**Kick-off: pneumatic two-jaw angular gripper**

Builders of assembly and handling cells need a compact air-driven gripper whose jaws swing clear of the part. They fit it to plates and finger sets they already own. We expect to make 600 a year. It is a middle-priced product: cost matters, but not ahead of life and grip.

**Performance**
- 9.18 N m closing moment on each jaw at 6 bar, with the jaws parallel.
- Jaws swing from 20° open to 2° past parallel, in 0.03 s each way.
- Supply 4 to 8 bar.
- Workpiece 2.2 kg, on fingers reaching up to 60 mm beyond the housing.
- If the air fails, at least 2.4 N m of closing moment, both jaws together, must remain with the jaws parallel.
- Part position repeats within 0.05 mm over like strokes.
- Ten million strokes. Seals are service parts, to be changed without dismantling the jaws.

**Room and surroundings**
- Housing within 70 × 60 mm, 115 mm high including the jaws, and no more than 95 mm across the open jaws.
- No more than 700 g without top fingers.
- Indoors, -10 to 90 °C, IP20.

**Fixed interfaces**
- Base: M5 screws from behind or M4 from in front, on 30 mm across the jaws by 40 mm; two 5 mm dowels 49 mm apart.
- Side mounting: two M6 through screws 50 mm apart, or two M6 threads 46 mm apart in the opposite face.
- Air: two M5 hose fittings in one side, or hose-free through the base, 22.5 mm from the centre line and 20 mm apart.
- Each top finger: one M5 screw midway between two 4 mm dowels 14.4 mm apart.
- Customers' M4 × 0.5 inductive switches must tell open, gripped and closed-on-nothing apart.

Processes and suppliers are open.

The designer's answer:

**What the jaws ask of the cylinder**

Two jaws at 9.18 N m make 18.36 N m together. The swing is 22°, or 0.384 rad. The force that remains without air must come from a spring, and that spring also helps the air to close.

| Drive | At the brief's limits | Result |
|---|---|---|
| Rod pin in slotted jaw tails, 9 mm stroke | 9/0.384 = 23 mm of summed moment per unit of force; with a spring to match, needs about a 42 mm bore | The retaining ring's groove would cut the base threads |
| The same, 12.7 mm stroke | 33 mm ratio; fits the height | 41% more air and piston speed; line contact in the slots |
| Toggle links, 9 mm stroke | 33 mm at parallel, 17 mm at 20° open | Chosen |

The toggle is strong where the part is gripped and quick where the jaws only travel. The price is about half the moment with the jaws wide open.

**A 36 mm bore between four screws**

With 20% allowed for friction, the rod needs 18.36/0.0332/0.8 ≈ 690 N. A spring gives 136 N, so the air gives about 555 N. At 6 bar, with a 10 mm rod, that is a 36 mm bore: 939 mm² × 0.6 = 564 N.

The M5 base threads lie on 30 × 40 mm, so their inner edges touch a 45 mm circle. The cover's retaining ring needs a 40 mm groove, which leaves 2.5 mm. A 40 mm bore with the same steps would need a 44.5 mm groove and leave 0.25 mm.

The bore narrows from the base: 38 mm mouth, 37 mm cover seat, 36 mm cylinder. The cover's and the piston's O-rings pass the groove or port below their own seats untouched, then meet a 30° cone.

**Links that do not twist the rod**

Each jaw's tail pin sits 8 mm inside and 8 mm below its pivot. The links are 16 mm between eyes. At parallel they slope 17.6°, so each carries (564 + 136)/(2 sin 17.6°) = 1.16 kN. They still slope 13.9° at the closed stop, short of dead centre, so air can reopen them.

Two plain links side by side would be cheaper, but offset by 6 mm they would twist the rod with 1.1 kN × 6 mm = 6.6 N m. One link is therefore forked round the other and both push in the middle plane. A plain eye bears on 6 × 5.2 mm, giving 37 MPa in greased, hardened steel.

**When one jaw touches first**

The worst case is 8 bar, 2° past parallel, with one jaw taking everything. Before friction:
- link: (752 + 128)/sin 13.9° = 3.7 kN
- side load on the rod: 880/tan 13.9° = 3.6 kN
- jaw moment: 3.67 kN × 9.9 mm = 36 N m
- pivot, gripping at the finger screw 27 mm out: about 5 kN

If only the bush guided the rod, that side load would act 14 mm beyond it and bend the 10 mm shank at about 520 MPa. So the rod has a 22.95 mm head that runs in a 23 mm round guide between the cheeks. The 0.05 mm of play is needed: tight M6 cross screws of grade 8.8 take an estimated 0.026 mm and a cold body 0.009 mm.

**Closing without air**

The spring has 2.5 mm wire, 28 mm outside diameter and four active coils: 6 N/mm. At parallel it is compressed 22.7 mm (136 N), and at full opening 30.4 mm (182 N). It is then 19.1 mm long and solid at 15 mm. At 4 bar the piston still opens with 407 - 182 = 225 N, less friction. The sliding O-rings are squeezed only 10 to 11%, so that the spring overcomes them.

**Pieces and how 600 a year makes them**

The bores, threads and hardened faces need machining anyway, so dies and moulds do not pay.

| Piece | Material | Process | What it asks of the shape |
|---|---|---|---|
| Body | aluminium 7075-T6 | milled from bar, honed, hard anodised, bores lapped | bores reached from base or top |
| Jaws, both links | 16MnCr5 | milled, case hardened, ground | flat sides, open forks |
| Pivot pins | 100Cr6 | turned, hardened, centreless ground | one diameter |
| Piston rod | 42CrMo4 | turned, slotted, induction hardened, ground; shank chromed | round head and shank on one axis |
| Piston | brass C360 | turned | cup open upward |
| Rod bush | phosphor bronze | turned | bore and flange in one chucking |
| Base cover | aluminium 6061-T6 | turned, anodised | round, no threads |
| Closing spring | spring steel, EN 10270-1 DH | coiled, ground, shot peened | closed, square ends |

Bought: 6 mm dowels for the link joints, E-clips, the retaining ring, piston screw, port plugs and NBR O-rings.

**Air in, signals out**

Port A opens under the piston and port B above it. Each M5 side port has a second mouth in the base, plugged as delivered. Opening sweeps 1,018 mm² × 9 mm = 9.2 cm³ in 0.03 s, about 62 m/s through a 2.5 mm orifice. There is no cable inside. Hoses, or a ported plate, and switch leads belong to the machine.

Two switch seats in the back of the head look at a ramp on the rod head. The lower switch comes on at about -1° and the upper at 19°. Neither on means closed on nothing, the lower alone means gripped, both mean open. Turning a switch in its thread trims its point.

**Linkage from the top, seals from the base**

1. Join rod, links and jaws on the bench. The centre pin is pressed to a shoulder in the rod; the link pins float, kept in by the slot walls.
2. Hold the fingers in a nest and lower the group into the head.
3. Push in the pivot pins and slide on the E-clips.
4. From the base, fit rod seal, bush, spring and piston, then tighten the M5 screw to 3 N m with thread locker.
5. Fit cover and retaining ring, then plug the base ports.

For service, the cover comes off and step 4 is reversed from the base, with the jaws in place. A 12 mm piston screw would come out with over 60 N still in the spring and let the piston fly. The spring needs 128/6 = 21 mm to go slack, so the screw is M5 × 25 and sits 23 mm deep in the rod.

**Check against the brief**

| Target | Verdict |
|---|---|
| 9.18 N m per jaw | To be tested. 18.5 N m for both is estimated against 18.36: almost no margin. Before release the friction and the spring's tolerance must be worked out; if they take more, the bore must grow |
| 20° open, 2° past parallel | Missed. The 9 mm stroke gives just this on nominal sizes, with no margin; play in the pin joints can take a few tenths of a degree at either end. Before release the piston must be turned shorter at both stops by what that play takes. Still to be worked out are the play over all tolerances and the room for it: at the closed stop the rod head is 0.46 mm above the floor of its guide, and at the open one the spring can spare only 0.2 mm before it comes too near to solid. The model still has the piston unshortened |
| 0.03 s | To be tested. Stops are metal on metal, so heavy fingers need throttles, which slow the stroke; up to what finger mass 0.03 s holds is still to be worked out |
| 4 to 8 bar | Force to open at 4 bar is there; leakage and loads at 8 bar to be tested |
| 2.2 kg at 60 mm reach | Missed by friction alone at 4 bar. At 6 bar, jaws parallel and at standstill, 9.18/0.074 = 124 N per finger holds 25 N at friction 0.1, against 22 N; at 4 bar it is 25 × 512/700 = 18 N, and with the jaws open less still. There, and in motion, fingers must be shaped to the part; whether the buyers' own sets are is not yet asked |
| 2.4 N m without air | To be tested; 2.8 estimated, as friction takes a larger share of so small a force. At full reach 2.4 N m holds only about 3 N by friction, so a heavy part needs shaped fingers |
| Repeat within 0.05 mm | To be tested. A side load that reverses also shifts the part by 0.025 × 74/10.5 = ±0.18 mm, too much if such strokes count as like ones. The buyer has to say; if they do, the guide must fit closer and be freed from the cross screws' pull |
| Ten million strokes | To be tested; the peened spring works from 600 to 860 MPa, which must first be checked against the fatigue chart for its wire |
| Seals changed with jaws in place | Met: the spring goes slack before the piston screw leaves the rod |
| Size | Met: housing 60 × 50 mm (limit 70 × 60), 101 mm high at the top of the swing (115), 84 mm across open jaws (95) |
| 700 g | Design mass 620 g; to be weighed |
| -10 to 90 °C | To be tested, cold with the cross screws tight and hot for the force the spring loses. Screws of grade 12.9 could use up the rod head's play: an estimated 0.044 + 0.009 mm against 0.05. The mounting instructions therefore hold all cross screws to the torque of grade 8.8, about 10 N m |
| IP20 | Missed as drawn: at parallel the links lie 12.9 mm below the guide's 23 mm mouth, so a 12.5 mm ball goes right in. A guard must be added. The jaw slot is open and the rod has no wiper, so chips and coolant must stay away |
| Mounting, air and finger interfaces | Met: base 30 × 40 mm, its dowels 49 mm apart; side 50 and 46 mm; air 22.5 and 20 mm; finger dowels 14.4 mm. Hose-free feed needs two 5 × 1.5 mm O-rings, supplied loose, and the plugs moved to the side ports |
| Three switch states | To be tested. A part gripped beyond about -1° reads as nothing, so the lower switch must be trimmed nearer the closed stop, or the fingers made to grip sooner |
| Middle price | Not costed; the unit cost at 600 a year is needed before release |

design.py (build123d, millimetres) builds the pieces and their assembly, and ends with product, the parts list, where each made piece names the folder of its shop programs. Its other words: bodies: what moves as one, the first standing still; joins: how the copies of a body hold; joints: a tree, each at 0 in the pose drawn; flexible: thin and springy; stops: copies that meet at the end of a range; loops: pins that close a linkage; springs: their two ends; order: each copy with the way it comes from, and how far; show: about six seconds of the product at work; stands: false if it is held, hung or bolted down; mounted: what a wall, door or bench holds; yearly: how many are made in a year; spec: the ratings, loads, sizes and flows of such a product; drives: what moves each axis; tools: tool points with their payload.

FILE: design.py
"""Pneumatic two-jaw angular gripper: double-acting cylinder, toggle drive, closing spring."""

from math import asin, cos, degrees, pi, radians, sin, sqrt, tan

from build123d import *


# Body
WIDTH = 60
DEPTH = 50
SHOULDER = 54
HEIGHT = 75.2
HEAD_DEPTH = 28
EDGE, TOP_EDGE = 0.5, 0.7
LEAD_IN = 0.3
SLOT_W, SLOT_FLOOR = 12.5, 48  # jaw slot
GUIDE_D, GUIDE_FLOOR = 23, 46.5  # round guide for the rod's head; like the cylinder it is honed, and lapped to size after anodising
PIVOT_X, PIVOT_Z, PIVOT_D = 23.25, 61, 6
CLIP_RECESS_W, CLIP_RECESS_DEPTH = 11.2, 2.5

# Cross mounting: ISO 4762 M6 screws through the block, or two M6 threads in its front
CROSS_X, CROSS_Z, CROSS_D = 25, 44, 6.4
CROSS_RECESS_W, CROSS_RECESS_DEPTH = 11, 6.5
FRONT_X, FRONT_Z, FRONT_SINK_D = 23, 31, 7.8
FRONT_THREAD, FRONT_DRILL = 12, 15  # depths

# Base mounting: four M5 threads on 30 x 40, or ISO 4762 M4 screws from the shoulder; two DIN 6325 dowels of 5
BASE_X = 15
BASE_Y = 20
BASE_THREAD = 10
BASE_CLEAR_D, BASE_CLEAR_Z = 4.5, 32.3
POCKET_W, POCKET_DEPTH = 10.5, 6
CENTRING_X, CENTRING_D, CENTRING_DEPTH, CENTRING_DRILL = 24.5, 5, 6, 7

# Cylinder. It narrows in steps from the base, so that each O-ring passes the ring groove and port A untouched and is then led in by a 30 degree cone.
BORE_D, BORE_TOP = 36, 38
MOUTH_D, MOUTH_TOP = 38, 4.2  # the cover can be pushed 0.2 further in, to let the ring snap home
SEAT_D, SEAT_TOP, COVER_TOP = 37, 13.3, 8.5  # holds the cover seal, and port A opens into it
RING_GROOVE_D, RING_GROOVE_W, RING_Z, RING_T = 40, 1.6, 2, 1.5  # DIN 472 38 x 1.5
BUSH_SEAT_D, BUSH_SEAT_TOP = 29, 42.6
GLAND_D, GLAND_TOP, ROD_CLEAR_D = 13.5, 45.2, 10.4

# Air: M5 x 0.8 ports in the side, each with a second mouth in the base. A opens, B closes.
PORTS = {"A": (-10, 11.5), "B": (10, 33)}  # y, z
PORT_THREAD, PORT_DRILL = 5, 8.5
ORIFICE_D, ORIFICE_DEPTH = 2.5, 17.5
RISER_X, RISER_THREAD, RISER_SHORT = 22.5, 7.2, 0.5
FACE_SEAT_D, FACE_SEAT_DEPTH = 8, 1.15  # for hose-free feed: two O-rings 5 x 1.5 come loose, and the plugs move to the side ports

# M4 x 0.5 seats for two inductive switches, in the back of the head: above the mounting face, and 11 in from it. Both look at the ramp on the rod's head,
# so that screwing a switch in or out shifts its point. The lower comes on at about -1 degree and the upper at 19:
# neither on is closed on nothing, the lower alone is a part gripped, both on is open.
SWITCH_Z = (63, 71)

# Threads: major diameter, pitch
M4_FINE, M5, M6 = (4, 0.5), (5, 0.8), (6, 1)
DRILL_POINT, REAM_STOCK = 140, 0.2

# Jaw, from its pivot. At parallel the toggle gives 33 mm of summed moment for each unit of piston force.
# With greased pins and seals that leaves 18.5 N m at 6 bar, and 2.8 N m from the spring alone.
JAW_W, JAW_LENGTH, FINGER_T = 11.2, 39.5, 7
FINGER_HOLE_Z, FINGER_PITCH, FINGER_SINK = 27, 7.2, 0.2
FINGER_DOWEL_D = 4  # H7 for ISO 8734 dowels, behind a lead-in 4.6 across
HUB_T, HUB_TOP, HUB_ROOT_R = SLOT_W - 0.2, 13, 1  # the hub stays free in the anodised slot when the cross screws draw the cheeks in
TAIL_IN, TAIL_DOWN, THROAT_R = 8, 8, 6
FORK_W, FORK_ROOT_R = 6, 0.5
OPEN, PAST_PARALLEL = 20, 2

# Toggle. One link is forked round the other, so that both bear evenly about the middle plane: 40 MPa at most in the greased eyes, gripping parallel at 6 bar.
LINK_LENGTH, LINK_T, FORKED_T = 16, FORK_W - 0.2, SLOT_W - 0.3
EYE_R, EYE_CLEAR, WAIST_R = 4.5, 5, 20
DOWEL_D, DOWEL_EDGE, LINK_PIN_LENGTH, CENTRE_PIN_LENGTH = 6, 0.6, 12, 20  # DIN 6325 m6
DOWEL_RUN_D = DOWEL_D + 0.03  # in links and jaws; the link pins push in by hand, and the slot's walls keep them in
DOWEL_SLIP_D, DOWEL_TIGHT_D = DOWEL_D + 0.02, DOWEL_D - 0.01  # the centre pin slips through the rod's front cheek, and is pressed to a shoulder in the back one
KNOCK_OUT_D, KNOCK_OUT_X = 2.5, 1.2  # in the cheek that faces the switches, and off centre, so that steel stays before the lower one as the hole passes

# Pivot pin: it floats in cheeks and jaw, and pushes out by hand once a clip is off. Grooves for JIS B 2805 size 5 E-clips.
PIN_D = PIVOT_D - 0.03
CLIP_BORE, CLIP_D, CLIP_T, CLIP_GAP = 5, 11, 0.6, 4.3
PIN_GROOVE_W = CLIP_T + 0.1
PIN_GROOVE_Y = HEAD_DEPTH / 2 - CLIP_RECESS_DEPTH + 0.1

# Piston, from the stop boss on its underside. It goes down to close the jaws.
STROKE = 9
PISTON_D, PISTON_H = BORE_D - 0.15, BORE_TOP - COVER_TOP - STROKE
PISTON_BOSS_D, PISTON_BOSS_H = 16, 1
PISTON_RELIEF_D, PISTON_LANDS = 34, (4.5, 13.8)  # air passes round both ends
PISTON_GROOVE_D, PISTON_GROOVE_Z, PISTON_GROOVE_W = 31.7, 7.5, 3.2
CUP_D, CUP_FLOOR, PISTON_WEB, SCREW_CLEAR_D = 29, 4, 2, 5.3
GASKET_SEAT_D, GASKET_SEAT_DEPTH = 7.5, 0.8  # an O-ring under the rod's end shuts the screw hole
SCREW_LENGTH = 25  # the spring goes slack before it leaves the rod; tightened to 3 N m, with thread locker

# Rod. Its head takes the toggle's side load in the guide, and stays free there with the cross screws tight and the body cold.
ROD_BORE = 10
ROD_D = ROD_BORE - 0.08  # chrome adds 0.02 to the shank
ROD_HEAD_D = GUIDE_D - 0.05  # ground and unplated
ROD_HEAD_BELOW, ROD_HEAD_ABOVE = 9.6, 7  # from the centre pin
NECK_R = 0.8
RAMP_H, RAMP_DEPTH = 2.5, 0.7  # round the top of the head, for the switches
CLEVIS_W = SLOT_W + 0.2  # the jaws' tails pass between its cheeks
RIDGE_BELOW, RIDGE_SLOPE = 5.2, 37  # the clevis floor falls away under the links at this angle
ROD_THREAD, ROD_DRILL, ROD_LEAD = 24.5, 27, 0.5

# Rod bush. The spring stands on its flange and holds it in its seat; with the spring out, bush and rod seal slide off the rod toward the base.
BUSH_FLANGE_D, BUSH_FLANGE_T = BUSH_SEAT_D - 0.1, 2
BUSH_D, BUSH_LENGTH = 22, 8  # it centres the spring

# Base cover, from the face that bears on the retaining ring
COVER_Z = RING_Z + RING_T
COVER_D, COVER_T = SEAT_D - 0.1, COVER_TOP - COVER_Z
COVER_RIM_D, COVER_RIM_T = MOUTH_D - 0.1, 0.6
COVER_BOSS_D, COVER_BOSS_H = 24, 3
PRY_GROOVE_D, PRY_GROOVE_W = 20, 1.5  # for a puller's claws
COVER_GROOVE_D, COVER_GROOVE_Z, COVER_GROOVE_W = 34.6, 2.2, 2
COVER_RECESS_D, COVER_RECESS_DEPTH = 11, 5.6  # room for the piston screw's head

# Closing spring, ends closed and ground: 6 N/mm, 136 N with the jaws parallel, 182 N with them open.
# Open it is 19.1 long and solid at 15, which leaves 4.1 where EN 13906-1 asks 3.9 of a cycled spring; it works from 600 to 860 MPa.
SPRING_WIRE, SPRING_D, SPRING_COILS, SPRING_FREE = 2.5, 28, 4, 49.5
SPRING_GRADE = "EN 10270-1 DH, 1900 MPa"  # shot peened

# O-rings: bore, cord. The sliding ones are squeezed only 10 to 11 %, so that the spring overcomes them.
PISTON_SEAL, ROD_SEAL, COVER_SEAL, PISTON_GASKET = (31.6, 2.4), (10, 2), (34.5, 1.5), (5.5, 1)
PLUG_LENGTH = 5  # set in with anaerobic sealant


def toggle(opening):
    """Height of the centre pin and slope of the links, with each jaw opened by this angle."""
    a = radians(opening)
    x = PIVOT_X - TAIL_IN * cos(a) - TAIL_DOWN * sin(a)
    z = PIVOT_Z + TAIL_IN * sin(a) - TAIL_DOWN * cos(a)
    rise = sqrt(LINK_LENGTH**2 - x**2)
    return z + rise, degrees(asin(rise / LINK_LENGTH))


CENTRE_Z, LINK_SLOPE = toggle(0)
ROD_PIN_Z = round(toggle(-PAST_PARALLEL)[0] - COVER_TOP - PISTON_WEB, 2)
ROD_LENGTH = ROD_PIN_Z + ROD_HEAD_ABOVE
ROD_Z = CENTRE_Z - ROD_PIN_Z
PISTON_Z = ROD_Z - PISTON_WEB
RESERVE = PISTON_Z - COVER_TOP
SPRING_SEAT = BUSH_SEAT_TOP - BUSH_FLANGE_T
SPRING_FITTED = SPRING_SEAT - PISTON_Z - CUP_FLOOR
RIDGE_Z = ROD_PIN_Z - RIDGE_BELOW
FORK_FLOOR, FORK_DEPTH = sqrt(TAIL_IN**2 + TAIL_DOWN**2) - EYE_CLEAR, EYE_CLEAR + EYE_R

BOTH = (1, -1)
ON_FLOOR = (Align.CENTER, Align.CENTER, Align.MIN)


def core(thread):
    return thread[0] - thread[1]


def facing(point, normal):
    return Plane(origin=point, z_dir=normal)


def point_of(d):
    """Length of a drill's point."""
    return d / 2 / tan(radians(DRILL_POINT / 2))


def cone_of(wide, narrow):
    """Length of a 30 degree lead-in between two diameters."""
    return (wide - narrow) / 2 * sqrt(3)


def drilled(d, depth):
    """A hole with the drill's point, at the current locations."""
    Hole(d / 2, depth)
    with Locations((0, 0, -depth)):
        Cone(0, d / 2, point_of(d), align=(Align.CENTER, Align.CENTER, Align.MAX), mode=Mode.SUBTRACT)


def tapped(thread, depth, drill_depth, sink=None, angle=90):
    """A countersunk thread and its tapping hole, at the current locations."""
    CounterSinkHole(thread[0] / 2, (sink or thread[0] + 2 * LEAD_IN) / 2, depth, angle)
    drilled(core(thread), drill_depth)


def turned(outline):
    """A piece turned about Z from its half section of (diameter, z) corners."""
    with BuildPart() as piece:
        with BuildSketch(Plane.XZ):
            Polygon(*[(d / 2, z) for d, z in outline], align=None)
        revolve(axis=Axis.Z)
    return piece.part


def make_body():
    half, head = DEPTH / 2, HEAD_DEPTH / 2
    with BuildPart() as body:
        # Block and head
        with BuildSketch(Plane.YZ) as side:
            Rectangle(DEPTH, SHOULDER, align=(Align.CENTER, Align.MIN))
            chamfer(side.vertices(), EDGE)
            Rectangle(HEAD_DEPTH, HEIGHT, align=(Align.CENTER, Align.MIN))
            chamfer(side.vertices().group_by(Axis.Y)[-1], TOP_EDGE)
        extrude(amount=WIDTH / 2, both=True)

        # Chamfers round the side faces
        for z, depth in ((0, DEPTH), (SHOULDER, HEAD_DEPTH)):
            with BuildSketch(Plane.XY.offset(z)), GridLocations(WIDTH, depth, 2, 2):
                RegularPolygon(EDGE, 4)
            extrude(amount=HEIGHT, mode=Mode.SUBTRACT)
        for z, size in ((0, EDGE), (HEIGHT, TOP_EDGE)):
            with BuildSketch(Plane.XZ), Locations((0, z)), GridLocations(WIDTH, 0, 2, 1):
                RegularPolygon(size, 4)
            extrude(amount=half, both=True, mode=Mode.SUBTRACT)
        for s in BOTH:
            with BuildSketch(Plane.XZ.offset(s * head)), Locations((0, SHOULDER)), GridLocations(WIDTH, 0, 2, 1):
                RegularPolygon(EDGE, 4)
            extrude(amount=s * half, mode=Mode.SUBTRACT)

        # Mouth, ring groove, cover seat, cylinder bore, bush seat and rod gland
        groove = RING_Z + RING_GROOVE_W
        add(turned([
            (0, 0), (MOUTH_D + 2 * EDGE, 0), (MOUTH_D, EDGE), (MOUTH_D, RING_Z), (RING_GROOVE_D, RING_Z),
            (RING_GROOVE_D, groove), (MOUTH_D, groove), (MOUTH_D, MOUTH_TOP), (SEAT_D, MOUTH_TOP + cone_of(MOUTH_D, SEAT_D)),
            (SEAT_D, SEAT_TOP), (BORE_D, SEAT_TOP + cone_of(SEAT_D, BORE_D)), (BORE_D, BORE_TOP), (BUSH_SEAT_D + 2 * EDGE, BORE_TOP),
            (BUSH_SEAT_D, BORE_TOP + EDGE), (BUSH_SEAT_D, BUSH_SEAT_TOP), (GLAND_D + 2 * LEAD_IN, BUSH_SEAT_TOP),
            (GLAND_D, BUSH_SEAT_TOP + LEAD_IN), (GLAND_D, GLAND_TOP), (ROD_CLEAR_D, GLAND_TOP),
            (ROD_CLEAR_D, GUIDE_FLOOR - LEAD_IN), (ROD_CLEAR_D + 2 * LEAD_IN, GUIDE_FLOOR), (0, GUIDE_FLOOR),
        ]), mode=Mode.SUBTRACT)

        # Jaw slot and the guide in its middle, with lead-ins
        with BuildSketch(Plane.YZ):
            with Locations((0, SLOT_FLOOR)):
                Rectangle(SLOT_W, HEIGHT, align=(Align.CENTER, Align.MIN))
            with Locations((0, HEIGHT)), GridLocations(SLOT_W, 0, 2, 1):
                RegularPolygon(EDGE, 4)
        extrude(amount=WIDTH, both=True, mode=Mode.SUBTRACT)
        with Locations((0, 0, HEIGHT)):
            CounterSinkHole(GUIDE_D / 2, GUIDE_D / 2 + EDGE, HEIGHT - GUIDE_FLOOR, 90)

        # Pivots, with a recess for the E-clip in each cheek, open to the side
        for s in BOTH:
            cheek = Plane(origin=(0, s * head, PIVOT_Z), x_dir=(1, 0, 0), z_dir=(0, s, 0))
            with BuildSketch(cheek), GridLocations(2 * (PIVOT_X + CLIP_RECESS_W), 0, 2, 1):
                SlotCenterToCenter(2 * CLIP_RECESS_W, CLIP_RECESS_W)
            extrude(amount=-CLIP_RECESS_DEPTH, mode=Mode.SUBTRACT)
            with Locations(cheek.offset(-CLIP_RECESS_DEPTH)), GridLocations(2 * PIVOT_X, 0, 2, 1):
                CounterSinkHole(PIVOT_D / 2, PIVOT_D / 2 + LEAD_IN, head, 90)

        # Cross holes, with chamfered recesses for the screw heads in the front; the back is the mounting face
        front = Plane.XZ.offset(half).shift_origin((0, -half, CROSS_Z))
        for edge, depth, taper in ((0, CROSS_RECESS_DEPTH, 0), (LEAD_IN, LEAD_IN, 45)):
            with BuildSketch(front), GridLocations(2 * (CROSS_X + CROSS_RECESS_W), 0, 2, 1):
                SlotCenterToCenter(2 * CROSS_RECESS_W, CROSS_RECESS_W + 2 * edge)
            extrude(amount=-depth, taper=taper, mode=Mode.SUBTRACT)
        for y, way in ((CROSS_RECESS_DEPTH - half, -1), (half, 1)):
            with Locations(*[facing((s * CROSS_X, y, CROSS_Z), (0, way, 0)) for s in BOTH]):
                CounterSinkHole(CROSS_D / 2, CROSS_D / 2 + LEAD_IN, half, 90)

        # Threads in the front
        with Locations(*[facing((s * FRONT_X, -half, FRONT_Z), (0, -1, 0)) for s in BOTH]):
            tapped(M6, FRONT_THREAD, FRONT_DRILL, FRONT_SINK_D, 60)

        # Screw pockets with chamfered rims in both shoulders, and the holes down to the base
        for edge, depth, taper in ((0, POCKET_DEPTH, 0), (LEAD_IN, LEAD_IN, 45)):
            with BuildSketch(Plane.XY.offset(SHOULDER)), GridLocations(2 * BASE_X, 2 * (BASE_Y + POCKET_W), 2, 2):
                SlotCenterToCenter(2 * POCKET_W, POCKET_W + 2 * edge, rotation=90)
            extrude(amount=-depth, taper=taper, mode=Mode.SUBTRACT)
        with Locations((0, 0, SHOULDER - POCKET_DEPTH)), GridLocations(2 * BASE_X, 2 * BASE_Y, 2, 2):
            CounterSinkHole(BASE_CLEAR_D / 2, BASE_CLEAR_D / 2 + LEAD_IN, SHOULDER - POCKET_DEPTH - BASE_CLEAR_Z, 90)
        base = Plane(origin=(0, 0, 0), x_dir=(1, 0, 0), z_dir=(0, 0, -1))
        with Locations(base), GridLocations(2 * BASE_X, 2 * BASE_Y, 2, 2):
            tapped(M5, BASE_THREAD, BASE_CLEAR_Z)
        with Locations(base), GridLocations(2 * CENTRING_X, 0, 2, 1):
            CounterSinkHole(CENTRING_D / 2, CENTRING_D / 2 + LEAD_IN, CENTRING_DEPTH, 90)
            drilled(CENTRING_D - REAM_STOCK, CENTRING_DRILL)

        # Air ports
        for y, z in PORTS.values():
            with Locations(facing((WIDTH / 2, y, z), (1, 0, 0))):
                tapped(M5, PORT_THREAD, PORT_DRILL)
                drilled(ORIFICE_D, ORIFICE_DEPTH)
            with Locations(facing((RISER_X, y, 0), (0, 0, -1))):
                CounterBoreHole(M5[0] / 2, FACE_SEAT_D / 2, FACE_SEAT_DEPTH, RISER_THREAD)
                drilled(core(M5), z - RISER_SHORT)

        # Switch seats in the back of the head
        with Locations(*[facing((0, head, z), (0, 1, 0)) for z in SWITCH_Z]):
            CounterSinkHole(M4_FINE[0] / 2, M4_FINE[0] / 2 + LEAD_IN, head - SLOT_W / 2, 90)
    return body.part


def jaw_outline():
    """Finger, hub and tail, in the plane of the swing."""
    reach = sqrt(TAIL_IN**2 + TAIL_DOWN**2)
    tail = Vector(-TAIL_IN, -TAIL_DOWN)
    lean = 90 - degrees(asin((JAW_W / 2 - EYE_R) / reach))
    upper, lower = (tail.normalized().rotate(Axis.Z, s * lean) for s in (-1, 1))
    with BuildSketch() as outline:
        Circle(JAW_W / 2)
        with Locations(tail):
            Circle(EYE_R)
        Polygon(upper * JAW_W / 2, tail + upper * EYE_R, tail + lower * EYE_R, lower * JAW_W / 2, align=None)
        Rectangle(JAW_W, JAW_LENGTH, align=(Align.CENTER, Align.MIN))
        fillet(outline.vertices().sort_by_distance((-JAW_W / 2, EYE_R / 2, 0))[0], THROAT_R)
        chamfer(outline.vertices().group_by(Axis.Y)[-1], LEAD_IN)
    return outline.sketch


def fork_section():
    """The gap that takes a link's eye, from its floor along X, with a lead-in at the tip."""
    with BuildSketch() as gap:
        RectangleRounded(2 * FORK_DEPTH, FORK_W, FORK_ROOT_R, align=(Align.MIN, Align.CENTER))
        with Locations((FORK_DEPTH, 0)), GridLocations(0, FORK_W, 1, 2):
            RegularPolygon(EDGE, 4)
    return gap.sketch


def make_jaw():
    with BuildPart() as jaw:
        with BuildSketch(Plane.XZ):
            add(jaw_outline())
        extrude(amount=HUB_T / 2, both=True)

        # The finger is thinner than the hub
        with BuildSketch(Plane.YZ), Locations((0, HUB_TOP + JAW_LENGTH / 2)), GridLocations(FINGER_T + HUB_T, 0, 2, 1):
            RectangleRounded(HUB_T, JAW_LENGTH, HUB_ROOT_R)
        extrude(amount=JAW_W, both=True, mode=Mode.SUBTRACT)

        # Fork for the link
        toward_tail = Vector(-TAIL_IN, 0, -TAIL_DOWN).normalized()
        with BuildSketch(Plane(origin=toward_tail * FORK_FLOOR, x_dir=toward_tail, z_dir=toward_tail.cross(Vector(0, 1, 0)))):
            add(fork_section())
        extrude(amount=JAW_W, both=True, mode=Mode.SUBTRACT)

        # Pivot, link pin, and the M5 thread and two dowel holes that take the top finger
        for s in BOTH:
            for x, z, d, t, edge in (
                (0, 0, PIVOT_D, HUB_T, LEAD_IN),
                (-TAIL_IN, -TAIL_DOWN, DOWEL_RUN_D, HUB_T, LEAD_IN),
                (0, FINGER_HOLE_Z, M5[0], FINGER_T, FINGER_SINK),
                *[(0, FINGER_HOLE_Z + k * FINGER_PITCH, FINGER_DOWEL_D, FINGER_T, LEAD_IN) for k in BOTH],
            ):
                with Locations(facing((x, s * t / 2, z), (0, s, 0))):
                    CounterSinkHole(d / 2, d / 2 + edge, t, 90)
    return jaw.part


def link_outline():
    """Two eyes and a waist."""
    middle = LINK_LENGTH / 2
    centre = sqrt((EYE_R + WAIST_R) ** 2 - middle**2)
    x, y = (v * EYE_R / (EYE_R + WAIST_R) for v in (middle, centre))
    with BuildSketch() as outline:
        with BuildLine():
            ThreePointArc((x, y), (-EYE_R, 0), (x, -y))
            ThreePointArc((x, -y), (middle, WAIST_R - centre), (LINK_LENGTH - x, -y))
            ThreePointArc((LINK_LENGTH - x, -y), (LINK_LENGTH + EYE_R, 0), (LINK_LENGTH - x, y))
            ThreePointArc((LINK_LENGTH - x, y), (middle, centre - WAIST_R), (x, y))
        make_face()
    return outline.sketch


def eyes(inner, outer):
    """Both mouths of a link's two eyes, which are this thick."""
    return [facing((x, s * t / 2, 0), (0, s, 0)) for x, t in ((0, inner), (LINK_LENGTH, outer)) for s in BOTH]


def make_toggle_link():
    with BuildPart() as link:
        with BuildSketch(Plane.XZ):
            add(link_outline())
        extrude(amount=LINK_T / 2, both=True)
        chamfer(link.faces().filter_by(Axis.Y).edges(), LEAD_IN)
        with Locations(*eyes(LINK_T, LINK_T)):
            CounterSinkHole(DOWEL_RUN_D / 2, DOWEL_RUN_D / 2 + LEAD_IN, LINK_T, 90)
    return link.part


def make_forked_link():
    with BuildPart() as link:
        with BuildSketch(Plane.XZ):
            add(link_outline())
        extrude(amount=FORKED_T / 2, both=True)

        # The outer eye is a tongue for the jaw's fork, and the inner one is forked round the other link
        with BuildSketch(), Locations((LINK_LENGTH, 0)), GridLocations(0, LINK_T + FORKED_T, 1, 2):
            RectangleRounded(2 * EYE_CLEAR, FORKED_T, FORK_ROOT_R)
        extrude(amount=EYE_CLEAR, both=True, mode=Mode.SUBTRACT)
        with BuildSketch(Plane(origin=(EYE_CLEAR, 0, 0), x_dir=(-1, 0, 0), z_dir=(0, 0, 1))):
            add(fork_section())
        extrude(amount=EYE_CLEAR, both=True, mode=Mode.SUBTRACT)
        with Locations(*eyes(FORKED_T, LINK_T)):
            CounterSinkHole(DOWEL_RUN_D / 2, DOWEL_RUN_D / 2 + LEAD_IN, FORKED_T / 2, 90)
    return link.part


def make_piston_rod():
    neck, tip, crown = ROD_PIN_Z - ROD_HEAD_BELOW, ROD_D - 2 * ROD_LEAD, ROD_HEAD_D / 2
    with BuildPart() as rod:
        add(turned([
            (0, 0), (tip, 0), (ROD_D, cone_of(ROD_D, tip)), (ROD_D, neck), (ROD_HEAD_D - 2 * EDGE, neck),
            (ROD_HEAD_D, neck + EDGE), (ROD_HEAD_D, ROD_LENGTH - RAMP_H), (ROD_HEAD_D - 2 * RAMP_DEPTH, ROD_LENGTH), (0, ROD_LENGTH),
        ]))
        fillet(rod.edges().filter_by(GeomType.CIRCLE).filter_by_position(Axis.Z, neck - 0.1, neck + 0.1).sort_by(SortBy.RADIUS)[0], NECK_R)
        with Locations(facing((0, 0, 0), (0, 0, -1))):
            tapped(M5, ROD_THREAD, ROD_DRILL)

        # Clevis: its floor is a ridge, and its mouth has a lead-in
        for s in BOTH:
            with BuildSketch(Plane(origin=(0, 0, RIDGE_Z), x_dir=(0, 1, 0), z_dir=Vector(1, 0, 0).rotate(Axis.Y, s * RIDGE_SLOPE))):
                RectangleRounded(CLEVIS_W, GUIDE_D, FORK_ROOT_R, align=(Align.CENTER, Align.MIN))
            extrude(amount=GUIDE_D, both=True, mode=Mode.SUBTRACT)
        with BuildSketch(Plane.YZ), Locations((0, ROD_LENGTH)), GridLocations(CLEVIS_W, 0, 2, 1):
            RegularPolygon(EDGE, 4)
        extrude(amount=GUIDE_D, both=True, mode=Mode.SUBTRACT)

        # Centre pin hole: easy in the front cheek, tight up to a shoulder in the back one
        with Locations(facing((0, -crown, ROD_PIN_Z), (0, -1, 0))):
            CounterSinkHole(DOWEL_SLIP_D / 2, DOWEL_SLIP_D / 2 + 2 * LEAD_IN, crown, 90)
            Hole(DOWEL_TIGHT_D / 2, crown + CENTRE_PIN_LENGTH / 2)
        with Locations(facing((KNOCK_OUT_X, -crown, ROD_PIN_Z), (0, -1, 0))):
            Hole(KNOCK_OUT_D / 2)
    return rod.part


def make_piston():
    low, high = PISTON_LANDS
    groove_top = PISTON_GROOVE_Z + PISTON_GROOVE_W
    cone = (PISTON_D - PISTON_RELIEF_D) / 2
    return turned([
        (SCREW_CLEAR_D, 0), (PISTON_BOSS_D, 0), (PISTON_BOSS_D, PISTON_BOSS_H), (PISTON_RELIEF_D - 2 * EDGE, PISTON_BOSS_H),
        (PISTON_RELIEF_D, PISTON_BOSS_H + EDGE), (PISTON_RELIEF_D, low - cone), (PISTON_D, low),
        (PISTON_D, PISTON_GROOVE_Z), (PISTON_GROOVE_D, PISTON_GROOVE_Z), (PISTON_GROOVE_D, groove_top), (PISTON_D, groove_top),
        (PISTON_D, high), (PISTON_RELIEF_D, high + cone), (PISTON_RELIEF_D, PISTON_H - EDGE), (PISTON_RELIEF_D - 2 * EDGE, PISTON_H),
        (CUP_D + 2 * EDGE, PISTON_H), (CUP_D, PISTON_H - EDGE), (CUP_D, CUP_FLOOR),
        (ROD_BORE + 2 * LEAD_IN, CUP_FLOOR), (ROD_BORE, CUP_FLOOR - LEAD_IN), (ROD_BORE, PISTON_WEB),
        (GASKET_SEAT_D, PISTON_WEB), (GASKET_SEAT_D, PISTON_WEB - GASKET_SEAT_DEPTH), (SCREW_CLEAR_D, PISTON_WEB - GASKET_SEAT_DEPTH),
    ])


def make_rod_bush():
    """From the face that bears on the body and closes the rod seal's gland."""
    e, low = LEAD_IN, -BUSH_LENGTH
    return turned([
        (ROD_BORE + 2 * e, low), (BUSH_D - 2 * EDGE, low), (BUSH_D, low + EDGE), (BUSH_D, -BUSH_FLANGE_T), (BUSH_FLANGE_D, -BUSH_FLANGE_T),
        (BUSH_FLANGE_D, -e), (BUSH_FLANGE_D - 2 * e, 0), (ROD_BORE + 2 * e, 0), (ROD_BORE, -e), (ROD_BORE, low + e),
    ])


def make_base_cover():
    e, low, high = LEAD_IN, COVER_GROOVE_Z, COVER_GROOVE_Z + COVER_GROOVE_W
    floor = COVER_T - COVER_RECESS_DEPTH
    return turned([
        (0, -COVER_BOSS_H), (COVER_BOSS_D - 2 * EDGE, -COVER_BOSS_H), (COVER_BOSS_D, EDGE - COVER_BOSS_H),
        (COVER_BOSS_D, -PRY_GROOVE_W), (PRY_GROOVE_D, -PRY_GROOVE_W), (PRY_GROOVE_D, 0),
        (COVER_RIM_D, 0), (COVER_RIM_D, COVER_RIM_T), (COVER_D, COVER_RIM_T + cone_of(COVER_RIM_D, COVER_D)),
        (COVER_D, low), (COVER_GROOVE_D, low), (COVER_GROOVE_D, high), (COVER_D, high),
        (COVER_D, COVER_T - e), (COVER_D - 2 * e, COVER_T), (COVER_RECESS_D + 2 * e, COVER_T), (COVER_RECESS_D, COVER_T - e),
        (COVER_RECESS_D, floor), (0, floor),
    ])


def make_pivot_pin():
    """From its middle."""
    end, inner, outer = HEAD_DEPTH / 2, PIN_GROOVE_Y, PIN_GROOVE_Y + PIN_GROOVE_W
    half = [(PIN_D, inner), (CLIP_BORE, inner), (CLIP_BORE, outer), (PIN_D, outer), (PIN_D, end - LEAD_IN), (PIN_D - 2 * LEAD_IN, end), (0, end)]
    return turned([(d, -z) for d, z in reversed(half)] + half)


def make_closing_spring():
    with BuildPart() as spring:
        Cylinder(SPRING_D / 2, SPRING_FITTED, align=ON_FLOOR)
        Cylinder(SPRING_D / 2 - SPRING_WIRE, SPRING_FITTED, align=ON_FLOOR, mode=Mode.SUBTRACT)
    return spring.part


def make_e_clip():
    """Open toward +X."""
    jaw = CLIP_GAP / 2
    with BuildPart() as clip:
        with BuildSketch():
            Circle(CLIP_D / 2)
            Polygon((-6, -5.3), (1.9, -4.5), (3.9, -3.1), (3.9, 3.1), (1.9, 4.5), (-6, 5.3), align=None, mode=Mode.INTERSECT)
            Circle(CLIP_BORE / 2, mode=Mode.SUBTRACT)
            Polygon((0, -jaw), (3, -jaw), (4, -jaw - 1), (4, jaw + 1), (3, jaw), (0, jaw), align=None, mode=Mode.SUBTRACT)
            for start in (115, 210):
                SlotArc(Edge.make_circle(3, start_angle=start, end_angle=start + 35), 1.6, mode=Mode.SUBTRACT)
        extrude(amount=CLIP_T)
    return clip.part


def make_retaining_ring():
    """As it sits in its groove, open toward +X."""
    with BuildPart() as ring:
        with BuildSketch():
            Circle(RING_GROOVE_D / 2)
            with Locations((0.8, 0)):
                Circle(RING_GROOVE_D / 2 - 2.9, mode=Mode.SUBTRACT)
            with PolarLocations(RING_GROOVE_D / 2 - 2.9, 2, -24, 96):
                Circle(2.6)
                Circle(1.25, mode=Mode.SUBTRACT)
            with Locations((RING_GROOVE_D / 2, 0)):
                Rectangle(12, 9.2, mode=Mode.SUBTRACT)
        extrude(amount=RING_T)
    return ring.part


def o_ring(bore, cord):
    with BuildPart() as ring:
        Torus((bore + cord) / 2, cord / 2)
    return ring.part


def make_piston_seal():
    return o_ring(*PISTON_SEAL)


def make_rod_seal():
    return o_ring(*ROD_SEAL)


def make_cover_seal():
    return o_ring(*COVER_SEAL)


def make_piston_gasket():
    return o_ring(*PISTON_GASKET)


def dowel(length):
    """From its middle."""
    with BuildPart() as pin:
        Cylinder(DOWEL_D / 2, length)
        chamfer(pin.edges().filter_by(GeomType.CIRCLE), DOWEL_EDGE)
    return pin.part


def make_centre_pin():
    return dowel(CENTRE_PIN_LENGTH)


def make_link_pin():
    return dowel(LINK_PIN_LENGTH)


def socketed(outline, top, across, depth):
    """A turned screw with its hexagon socket."""
    with BuildPart() as screw:
        add(turned(outline))
        with BuildSketch(Plane.XY.offset(top)):
            RegularPolygon(across / 2, 6, major_radius=False)
        extrude(amount=-depth, mode=Mode.SUBTRACT)
    return screw.part


def make_piston_screw():
    return socketed([(0, -SCREW_LENGTH), (3.8, -SCREW_LENGTH), (5, 0.6 - SCREW_LENGTH), (5, 0), (8.5, 0), (8.5, 4.5), (7.7, 5), (0, 5)], 5, 4, 2.75)


def make_port_plug():
    return socketed([(0, -PLUG_LENGTH), (3.8, -PLUG_LENGTH), (5, 0.6 - PLUG_LENGTH), (5, 0), (0, 0)], 0, 2.5, 2)


def seal(size):
    return {"bought": "ORING {}x{}".format(*size), "material": "rubber NBR", "finish": "black rubber"}


def hard_dowel(length):
    return {"bought": f"DIN 6325 hardened dowel pin {DOWEL_D} m6 x {length}", "material": "bearing steel 100Cr6", "finish": "steel"}


BAR, BAR_MAX = 6, 8
CLOSING_AREA = pi / 4 * (BORE_D**2 - ROD_BORE**2)
TAIL_X, TAIL_Z = PIVOT_X - TAIL_IN, PIVOT_Z - TAIL_DOWN
JAW_RANGE = [-PAST_PARALLEL - 0.05, OPEN + 0.05]  # the piston's stops end the swing just inside these
LINK_RANGE = [toggle(a)[1] - LINK_SLOPE for a in JAW_RANGE]
UP, DOWN, FRONT, BACK, RIGHT, LEFT = [0, 0, 1], [0, 0, -1], [0, -1, 0], [0, 1, 0], [1, 0, 0], [-1, 0, 0]

product = {
    "name": "Pneumatic two-jaw angular gripper",
    "yearly": 600,
    "pieces": {
        "Body": {"folder": "body", "material": "aluminium 7075-T6", "finish": "#16110f anodised aluminium"},
        "Jaw": {"folder": "jaw", "material": "case-hardening steel 16MnCr5", "finish": "steel"},
        "Toggle link": {"folder": "toggle_link", "material": "case-hardening steel 16MnCr5", "finish": "steel"},
        "Forked link": {"folder": "forked_link", "material": "case-hardening steel 16MnCr5", "finish": "steel"},
        "Pivot pin": {"folder": "pivot_pin", "material": "bearing steel 100Cr6", "finish": "steel"},
        "Piston rod": {"folder": "piston_rod", "material": "alloy steel 42CrMo4", "finish": "chrome"},
        "Piston": {"folder": "piston", "material": "brass C360", "finish": "brass"},
        "Rod bush": {"folder": "rod_bush", "material": "phosphor bronze", "finish": "bronze"},
        "Base cover": {"folder": "base_cover", "material": "aluminium 6061-T6", "finish": "#16110f anodised aluminium"},
        "Closing spring": {"folder": "closing_spring", "material": "spring steel", "finish": "blackened steel"},
        "E-clip": {"bought": f"E-clip JIS B 2805 size {CLIP_BORE}, tapered arms", "material": "spring steel", "finish": "blackened steel", "flexible": True},
        "Retaining ring": {"bought": "DIN 472 internal retaining ring (circlip) 38 x 1.5", "material": "stainless spring steel 301", "finish": "stainless steel", "flexible": True},
        "Centre pin": hard_dowel(CENTRE_PIN_LENGTH),
        "Link pin": hard_dowel(LINK_PIN_LENGTH),
        "Piston screw": {"bought": f"ISO4762 M5x{SCREW_LENGTH}", "finish": "blackened steel"},
        "Port plug": {"bought": f"ISO4026 M5x{PLUG_LENGTH}", "finish": "blackened steel"},
        "Piston seal": seal(PISTON_SEAL),
        "Rod seal": seal(ROD_SEAL),
        "Cover seal": seal(COVER_SEAL),
        "Piston gasket": seal(PISTON_GASKET),
    },
    "bodies": {
        "housing": ["Body-1"],
        "piston": ["Piston-1", "Piston seal-1", "Piston gasket-1", "Piston screw-1", "Piston rod-1", "Centre pin-1"],
        "right jaw": ["Jaw-1", "Link pin-1"],
        "left jaw": ["Jaw-2", "Link pin-2"],
        "right link": ["Toggle link-1"],
        "left link": ["Forked link-1"],
        "right pin": ["Pivot pin-1", "E-clip-1", "E-clip-2"],
        "left pin": ["Pivot pin-2", "E-clip-3", "E-clip-4"],
    },
    "joins": [
        ["Centre pin-1", "Piston rod-1", "press"],
        ["Retaining ring-1", "Body-1", "snap"],
        *[[f"E-clip-{k + 1}", f"Pivot pin-{k // 2 + 1}", "snap"] for k in range(4)],
        ["Piston screw-1", "Piston rod-1", "glue"],  # thread locker
        *[[f"Port plug-{k}", "Body-1", "glue"] for k in (1, 2)],  # thread sealant
    ],
    "joints": [
        {"name": "stroke", "type": "slide", "on": "housing", "moves": "piston", "at": [0, 0, BORE_TOP], "axis": UP, "range": [-RESERVE, STROKE - RESERVE]},
        {"name": "right swing", "type": "hinge", "on": "housing", "moves": "right jaw", "at": [PIVOT_X, 0, PIVOT_Z], "axis": BACK, "range": JAW_RANGE},
        {"name": "left swing", "type": "hinge", "on": "housing", "moves": "left jaw", "at": [-PIVOT_X, 0, PIVOT_Z], "axis": FRONT, "range": JAW_RANGE},
        {"name": "right toggle", "type": "hinge", "on": "piston", "moves": "right link", "at": [0, 0, CENTRE_Z], "axis": BACK, "range": LINK_RANGE},
        {"name": "left toggle", "type": "hinge", "on": "piston", "moves": "left link", "at": [0, 0, CENTRE_Z], "axis": FRONT, "range": LINK_RANGE},
        # The pivot pins are free to turn in their holes; they are no axes of the gripper.
        {"name": "right pin float", "type": "hinge", "on": "housing", "moves": "right pin", "at": [PIVOT_X, 0, PIVOT_Z], "axis": BACK},
        {"name": "left pin float", "type": "hinge", "on": "housing", "moves": "left pin", "at": [-PIVOT_X, 0, PIVOT_Z], "axis": FRONT},
    ],
    "loops": [
        {"between": ["right link", "right jaw"], "at": [TAIL_X, 0, TAIL_Z], "axis": BACK},
        {"between": ["left link", "left jaw"], "at": [-TAIL_X, 0, TAIL_Z], "axis": BACK},
    ],
    "stops": [
        {"joint": "stroke", "at": -RESERVE, "between": ["Piston-1", "Base cover-1"]},
        {"joint": "stroke", "at": STROKE - RESERVE, "between": ["Piston-1", "Body-1"]},
    ],
    "springs": [{"copy": "Closing spring-1", "from": ["piston", [0, 0, PISTON_Z + CUP_FLOOR]], "to": ["housing", [0, 0, SPRING_SEAT]]}],
    # Supply: compressed air at 4 to 8 bar from the host's 5/2 valve, which is also its stop circuit. There are no electrics;
    # the end switches are accessories. With the air off, the spring closes the jaws.
    # Rated is the closing force at 6 bar, peak that at 8; the spring's force comes on top.
    "drives": [{"joint": "stroke", "by": ["Body-1", "Piston-1"], "rated": round(CLOSING_AREA * BAR / 10), "peak": round(CLOSING_AREA * BAR_MAX / 10), "speed": 300}],
    # The workpiece hangs between both jaws; its whole weight is put on one here
    "tools": [{"on": "Jaw-1", "at": [PIVOT_X - JAW_W / 2, 0, PIVOT_Z + FINGER_HOLE_Z], "payload_kg": 2.2}],
    "order": [
        {"put": ["Body-1"]},
        # The linkage is built in a nest that holds both fingers by their dowel holes. Held so, links and jaws are rigid,
        # and the rod hangs plumb on its pin as the group is lowered into the head.
        {"group": "linkage", "steps": [
            {"put": ["Piston rod-1"]},
            {"put": ["Forked link-1"], "from": UP, "travel": 20},
            {"put": ["Toggle link-1"], "from": [TAIL_X, 0, CENTRE_Z - TAIL_Z], "travel": 25},
            {"put": ["Centre pin-1"], "from": FRONT, "travel": 25},
            {"put": ["Jaw-1"], "from": [TAIL_IN, 0, TAIL_DOWN], "travel": 20},
            {"put": ["Jaw-2"], "from": [-TAIL_IN, 0, TAIL_DOWN], "travel": 20},
            {"put": ["Link pin-1", "Link pin-2"], "from": FRONT, "travel": 20},
        ]},
        {"put": ["@linkage"], "from": UP, "travel": 70},
        {"put": ["Pivot pin-1", "Pivot pin-2"], "from": FRONT, "travel": 40},
        {"put": ["E-clip-1", "E-clip-2"], "from": RIGHT, "travel": 15},
        {"put": ["E-clip-3", "E-clip-4"], "from": LEFT, "travel": 15},
        {"put": ["Rod seal-1"], "from": DOWN, "travel": 50},
        {"put": ["Rod bush-1"], "from": DOWN, "travel": 50},
        {"put": ["Closing spring-1"], "from": DOWN, "travel": 45},
        {"group": "sealed piston", "steps": [
            {"put": ["Piston-1"]},
            {"put": ["Piston seal-1"], "from": DOWN, "travel": 15},
            {"put": ["Piston gasket-1"], "from": UP, "travel": 22},
        ]},
        {"put": ["@sealed piston"], "from": DOWN, "travel": 35},
        {"put": ["Piston screw-1"], "from": DOWN, "travel": 40},
        {"group": "sealed cover", "steps": [{"put": ["Base cover-1"]}, {"put": ["Cover seal-1"], "from": UP, "travel": 8}]},
        {"put": ["@sealed cover"], "from": DOWN, "travel": 15},
        {"put": ["Retaining ring-1"], "from": DOWN, "travel": 10},
        {"put": ["Port plug-1", "Port plug-2"], "from": DOWN, "travel": 10},
    ],
    "show": [
        {"move": {"stroke": STROKE - RESERVE}, "seconds": 1.2},
        {"move": {"stroke": 0}, "seconds": 1.2},
        {"move": {"stroke": -RESERVE}, "seconds": 0.6},
        {"move": {"stroke": STROKE - RESERVE}, "seconds": 0.8},
        {"move": {"stroke": -RESERVE}, "seconds": 0.8},
        {"move": {"stroke": STROKE - RESERVE}, "seconds": 0.7},
        {"move": {"stroke": 0}, "seconds": 0.7},
    ],
    "stands": False,
    "mounted": ["Body-1"],
    "spec": {
        "size": [WIDTH, DEPTH, PIVOT_Z + JAW_LENGTH],
        "grams": 620,
        "ip": 20,
        "mates": [["Body-1", "M5"], ["Body-1", "M6"], ["Jaw-1", "M5"]],
        "work": [{"drive": "stroke", "by": "fluid", "out": "right swing", "travel": OPEN + PAST_PARALLEL, "newtons": 9180, "rated": round(CLOSING_AREA * BAR / 10)}],
        "loads": [{"in": "Body-1", "bar": BAR_MAX}, *[{"joint": f"{side} swing", "newton_metres": 9.18} for side in ("right", "left")]],
        "flows": [
            {"of": "air", "bar": BAR_MAX, "in": [WIDTH / 2 - 1, *PORTS["A"]], "out": [-PISTON_BOSS_D / 2 - 4, 0, COVER_TOP + 1], "bore": 2},
            {"of": "air", "bar": BAR_MAX, "in": [WIDTH / 2 - 1, *PORTS["B"]], "out": [-ROD_BORE / 2 - 3, 0, BORE_TOP - 8], "bore": 2},
        ],
    },
}

if __name__ == "__main__":
    jaw, pivot_pin, link_pin, e_clip, port_plug = make_jaw(), make_pivot_pin(), make_link_pin(), make_e_clip(), make_port_plug()
    sides = (Rot(0, 0, 0), Rot(0, 0, 180))
    along_y = Rot(90, 0, 0)
    right_link, left_link = (side * Pos(0, 0, CENTRE_Z) * Rot(0, LINK_SLOPE, 0) for side in sides)
    clip_seats = [Pos(PIVOT_X, y, PIVOT_Z) * Rot(90, 0, 180) for y in (-PIN_GROOVE_Y, PIN_GROOVE_Y + CLIP_T)]
    assembly = Compound(children=[
        Location((0, 0, 0)) * make_body(),  # Body-1
        *[side * Pos(PIVOT_X, 0, PIVOT_Z) * jaw for side in sides],  # Jaw
        *[side * Pos(PIVOT_X, 0, PIVOT_Z) * along_y * pivot_pin for side in sides],  # Pivot pin
        *[side * seat * e_clip for side in sides for seat in clip_seats],  # E-clip
        right_link * make_toggle_link(),  # Toggle link-1
        left_link * make_forked_link(),  # Forked link-1
        Location((0, 0, CENTRE_Z)) * along_y * make_centre_pin(),  # Centre pin-1
        *[side * Pos(TAIL_X, 0, TAIL_Z) * along_y * link_pin for side in sides],  # Link pin
        Location((0, 0, ROD_Z)) * make_piston_rod(),  # Piston rod-1
        Location((0, 0, PISTON_Z)) * make_piston(),  # Piston-1
        Location((0, 0, PISTON_Z + PISTON_GROOVE_Z + PISTON_GROOVE_W / 2)) * make_piston_seal(),  # Piston seal-1
        Location((0, 0, ROD_Z - GASKET_SEAT_DEPTH / 2)) * make_piston_gasket(),  # Piston gasket-1
        Location((0, 0, PISTON_Z), (180, 0, 0)) * make_piston_screw(),  # Piston screw-1
        Location((0, 0, PISTON_Z + CUP_FLOOR)) * make_closing_spring(),  # Closing spring-1
        Location((0, 0, BUSH_SEAT_TOP)) * make_rod_bush(),  # Rod bush-1
        Location((0, 0, (BUSH_SEAT_TOP + GLAND_TOP) / 2)) * make_rod_seal(),  # Rod seal-1
        Location((0, 0, COVER_Z)) * make_base_cover(),  # Base cover-1
        Location((0, 0, COVER_Z + COVER_GROOVE_Z + COVER_GROOVE_W / 2)) * make_cover_seal(),  # Cover seal-1
        Location((0, 0, RING_Z), (0, 0, 90)) * make_retaining_ring(),  # Retaining ring-1
        *[Location((RISER_X, y, FACE_SEAT_DEPTH), (180, 0, 0)) * port_plug for y, _ in PORTS.values()],  # Port plug
    ])
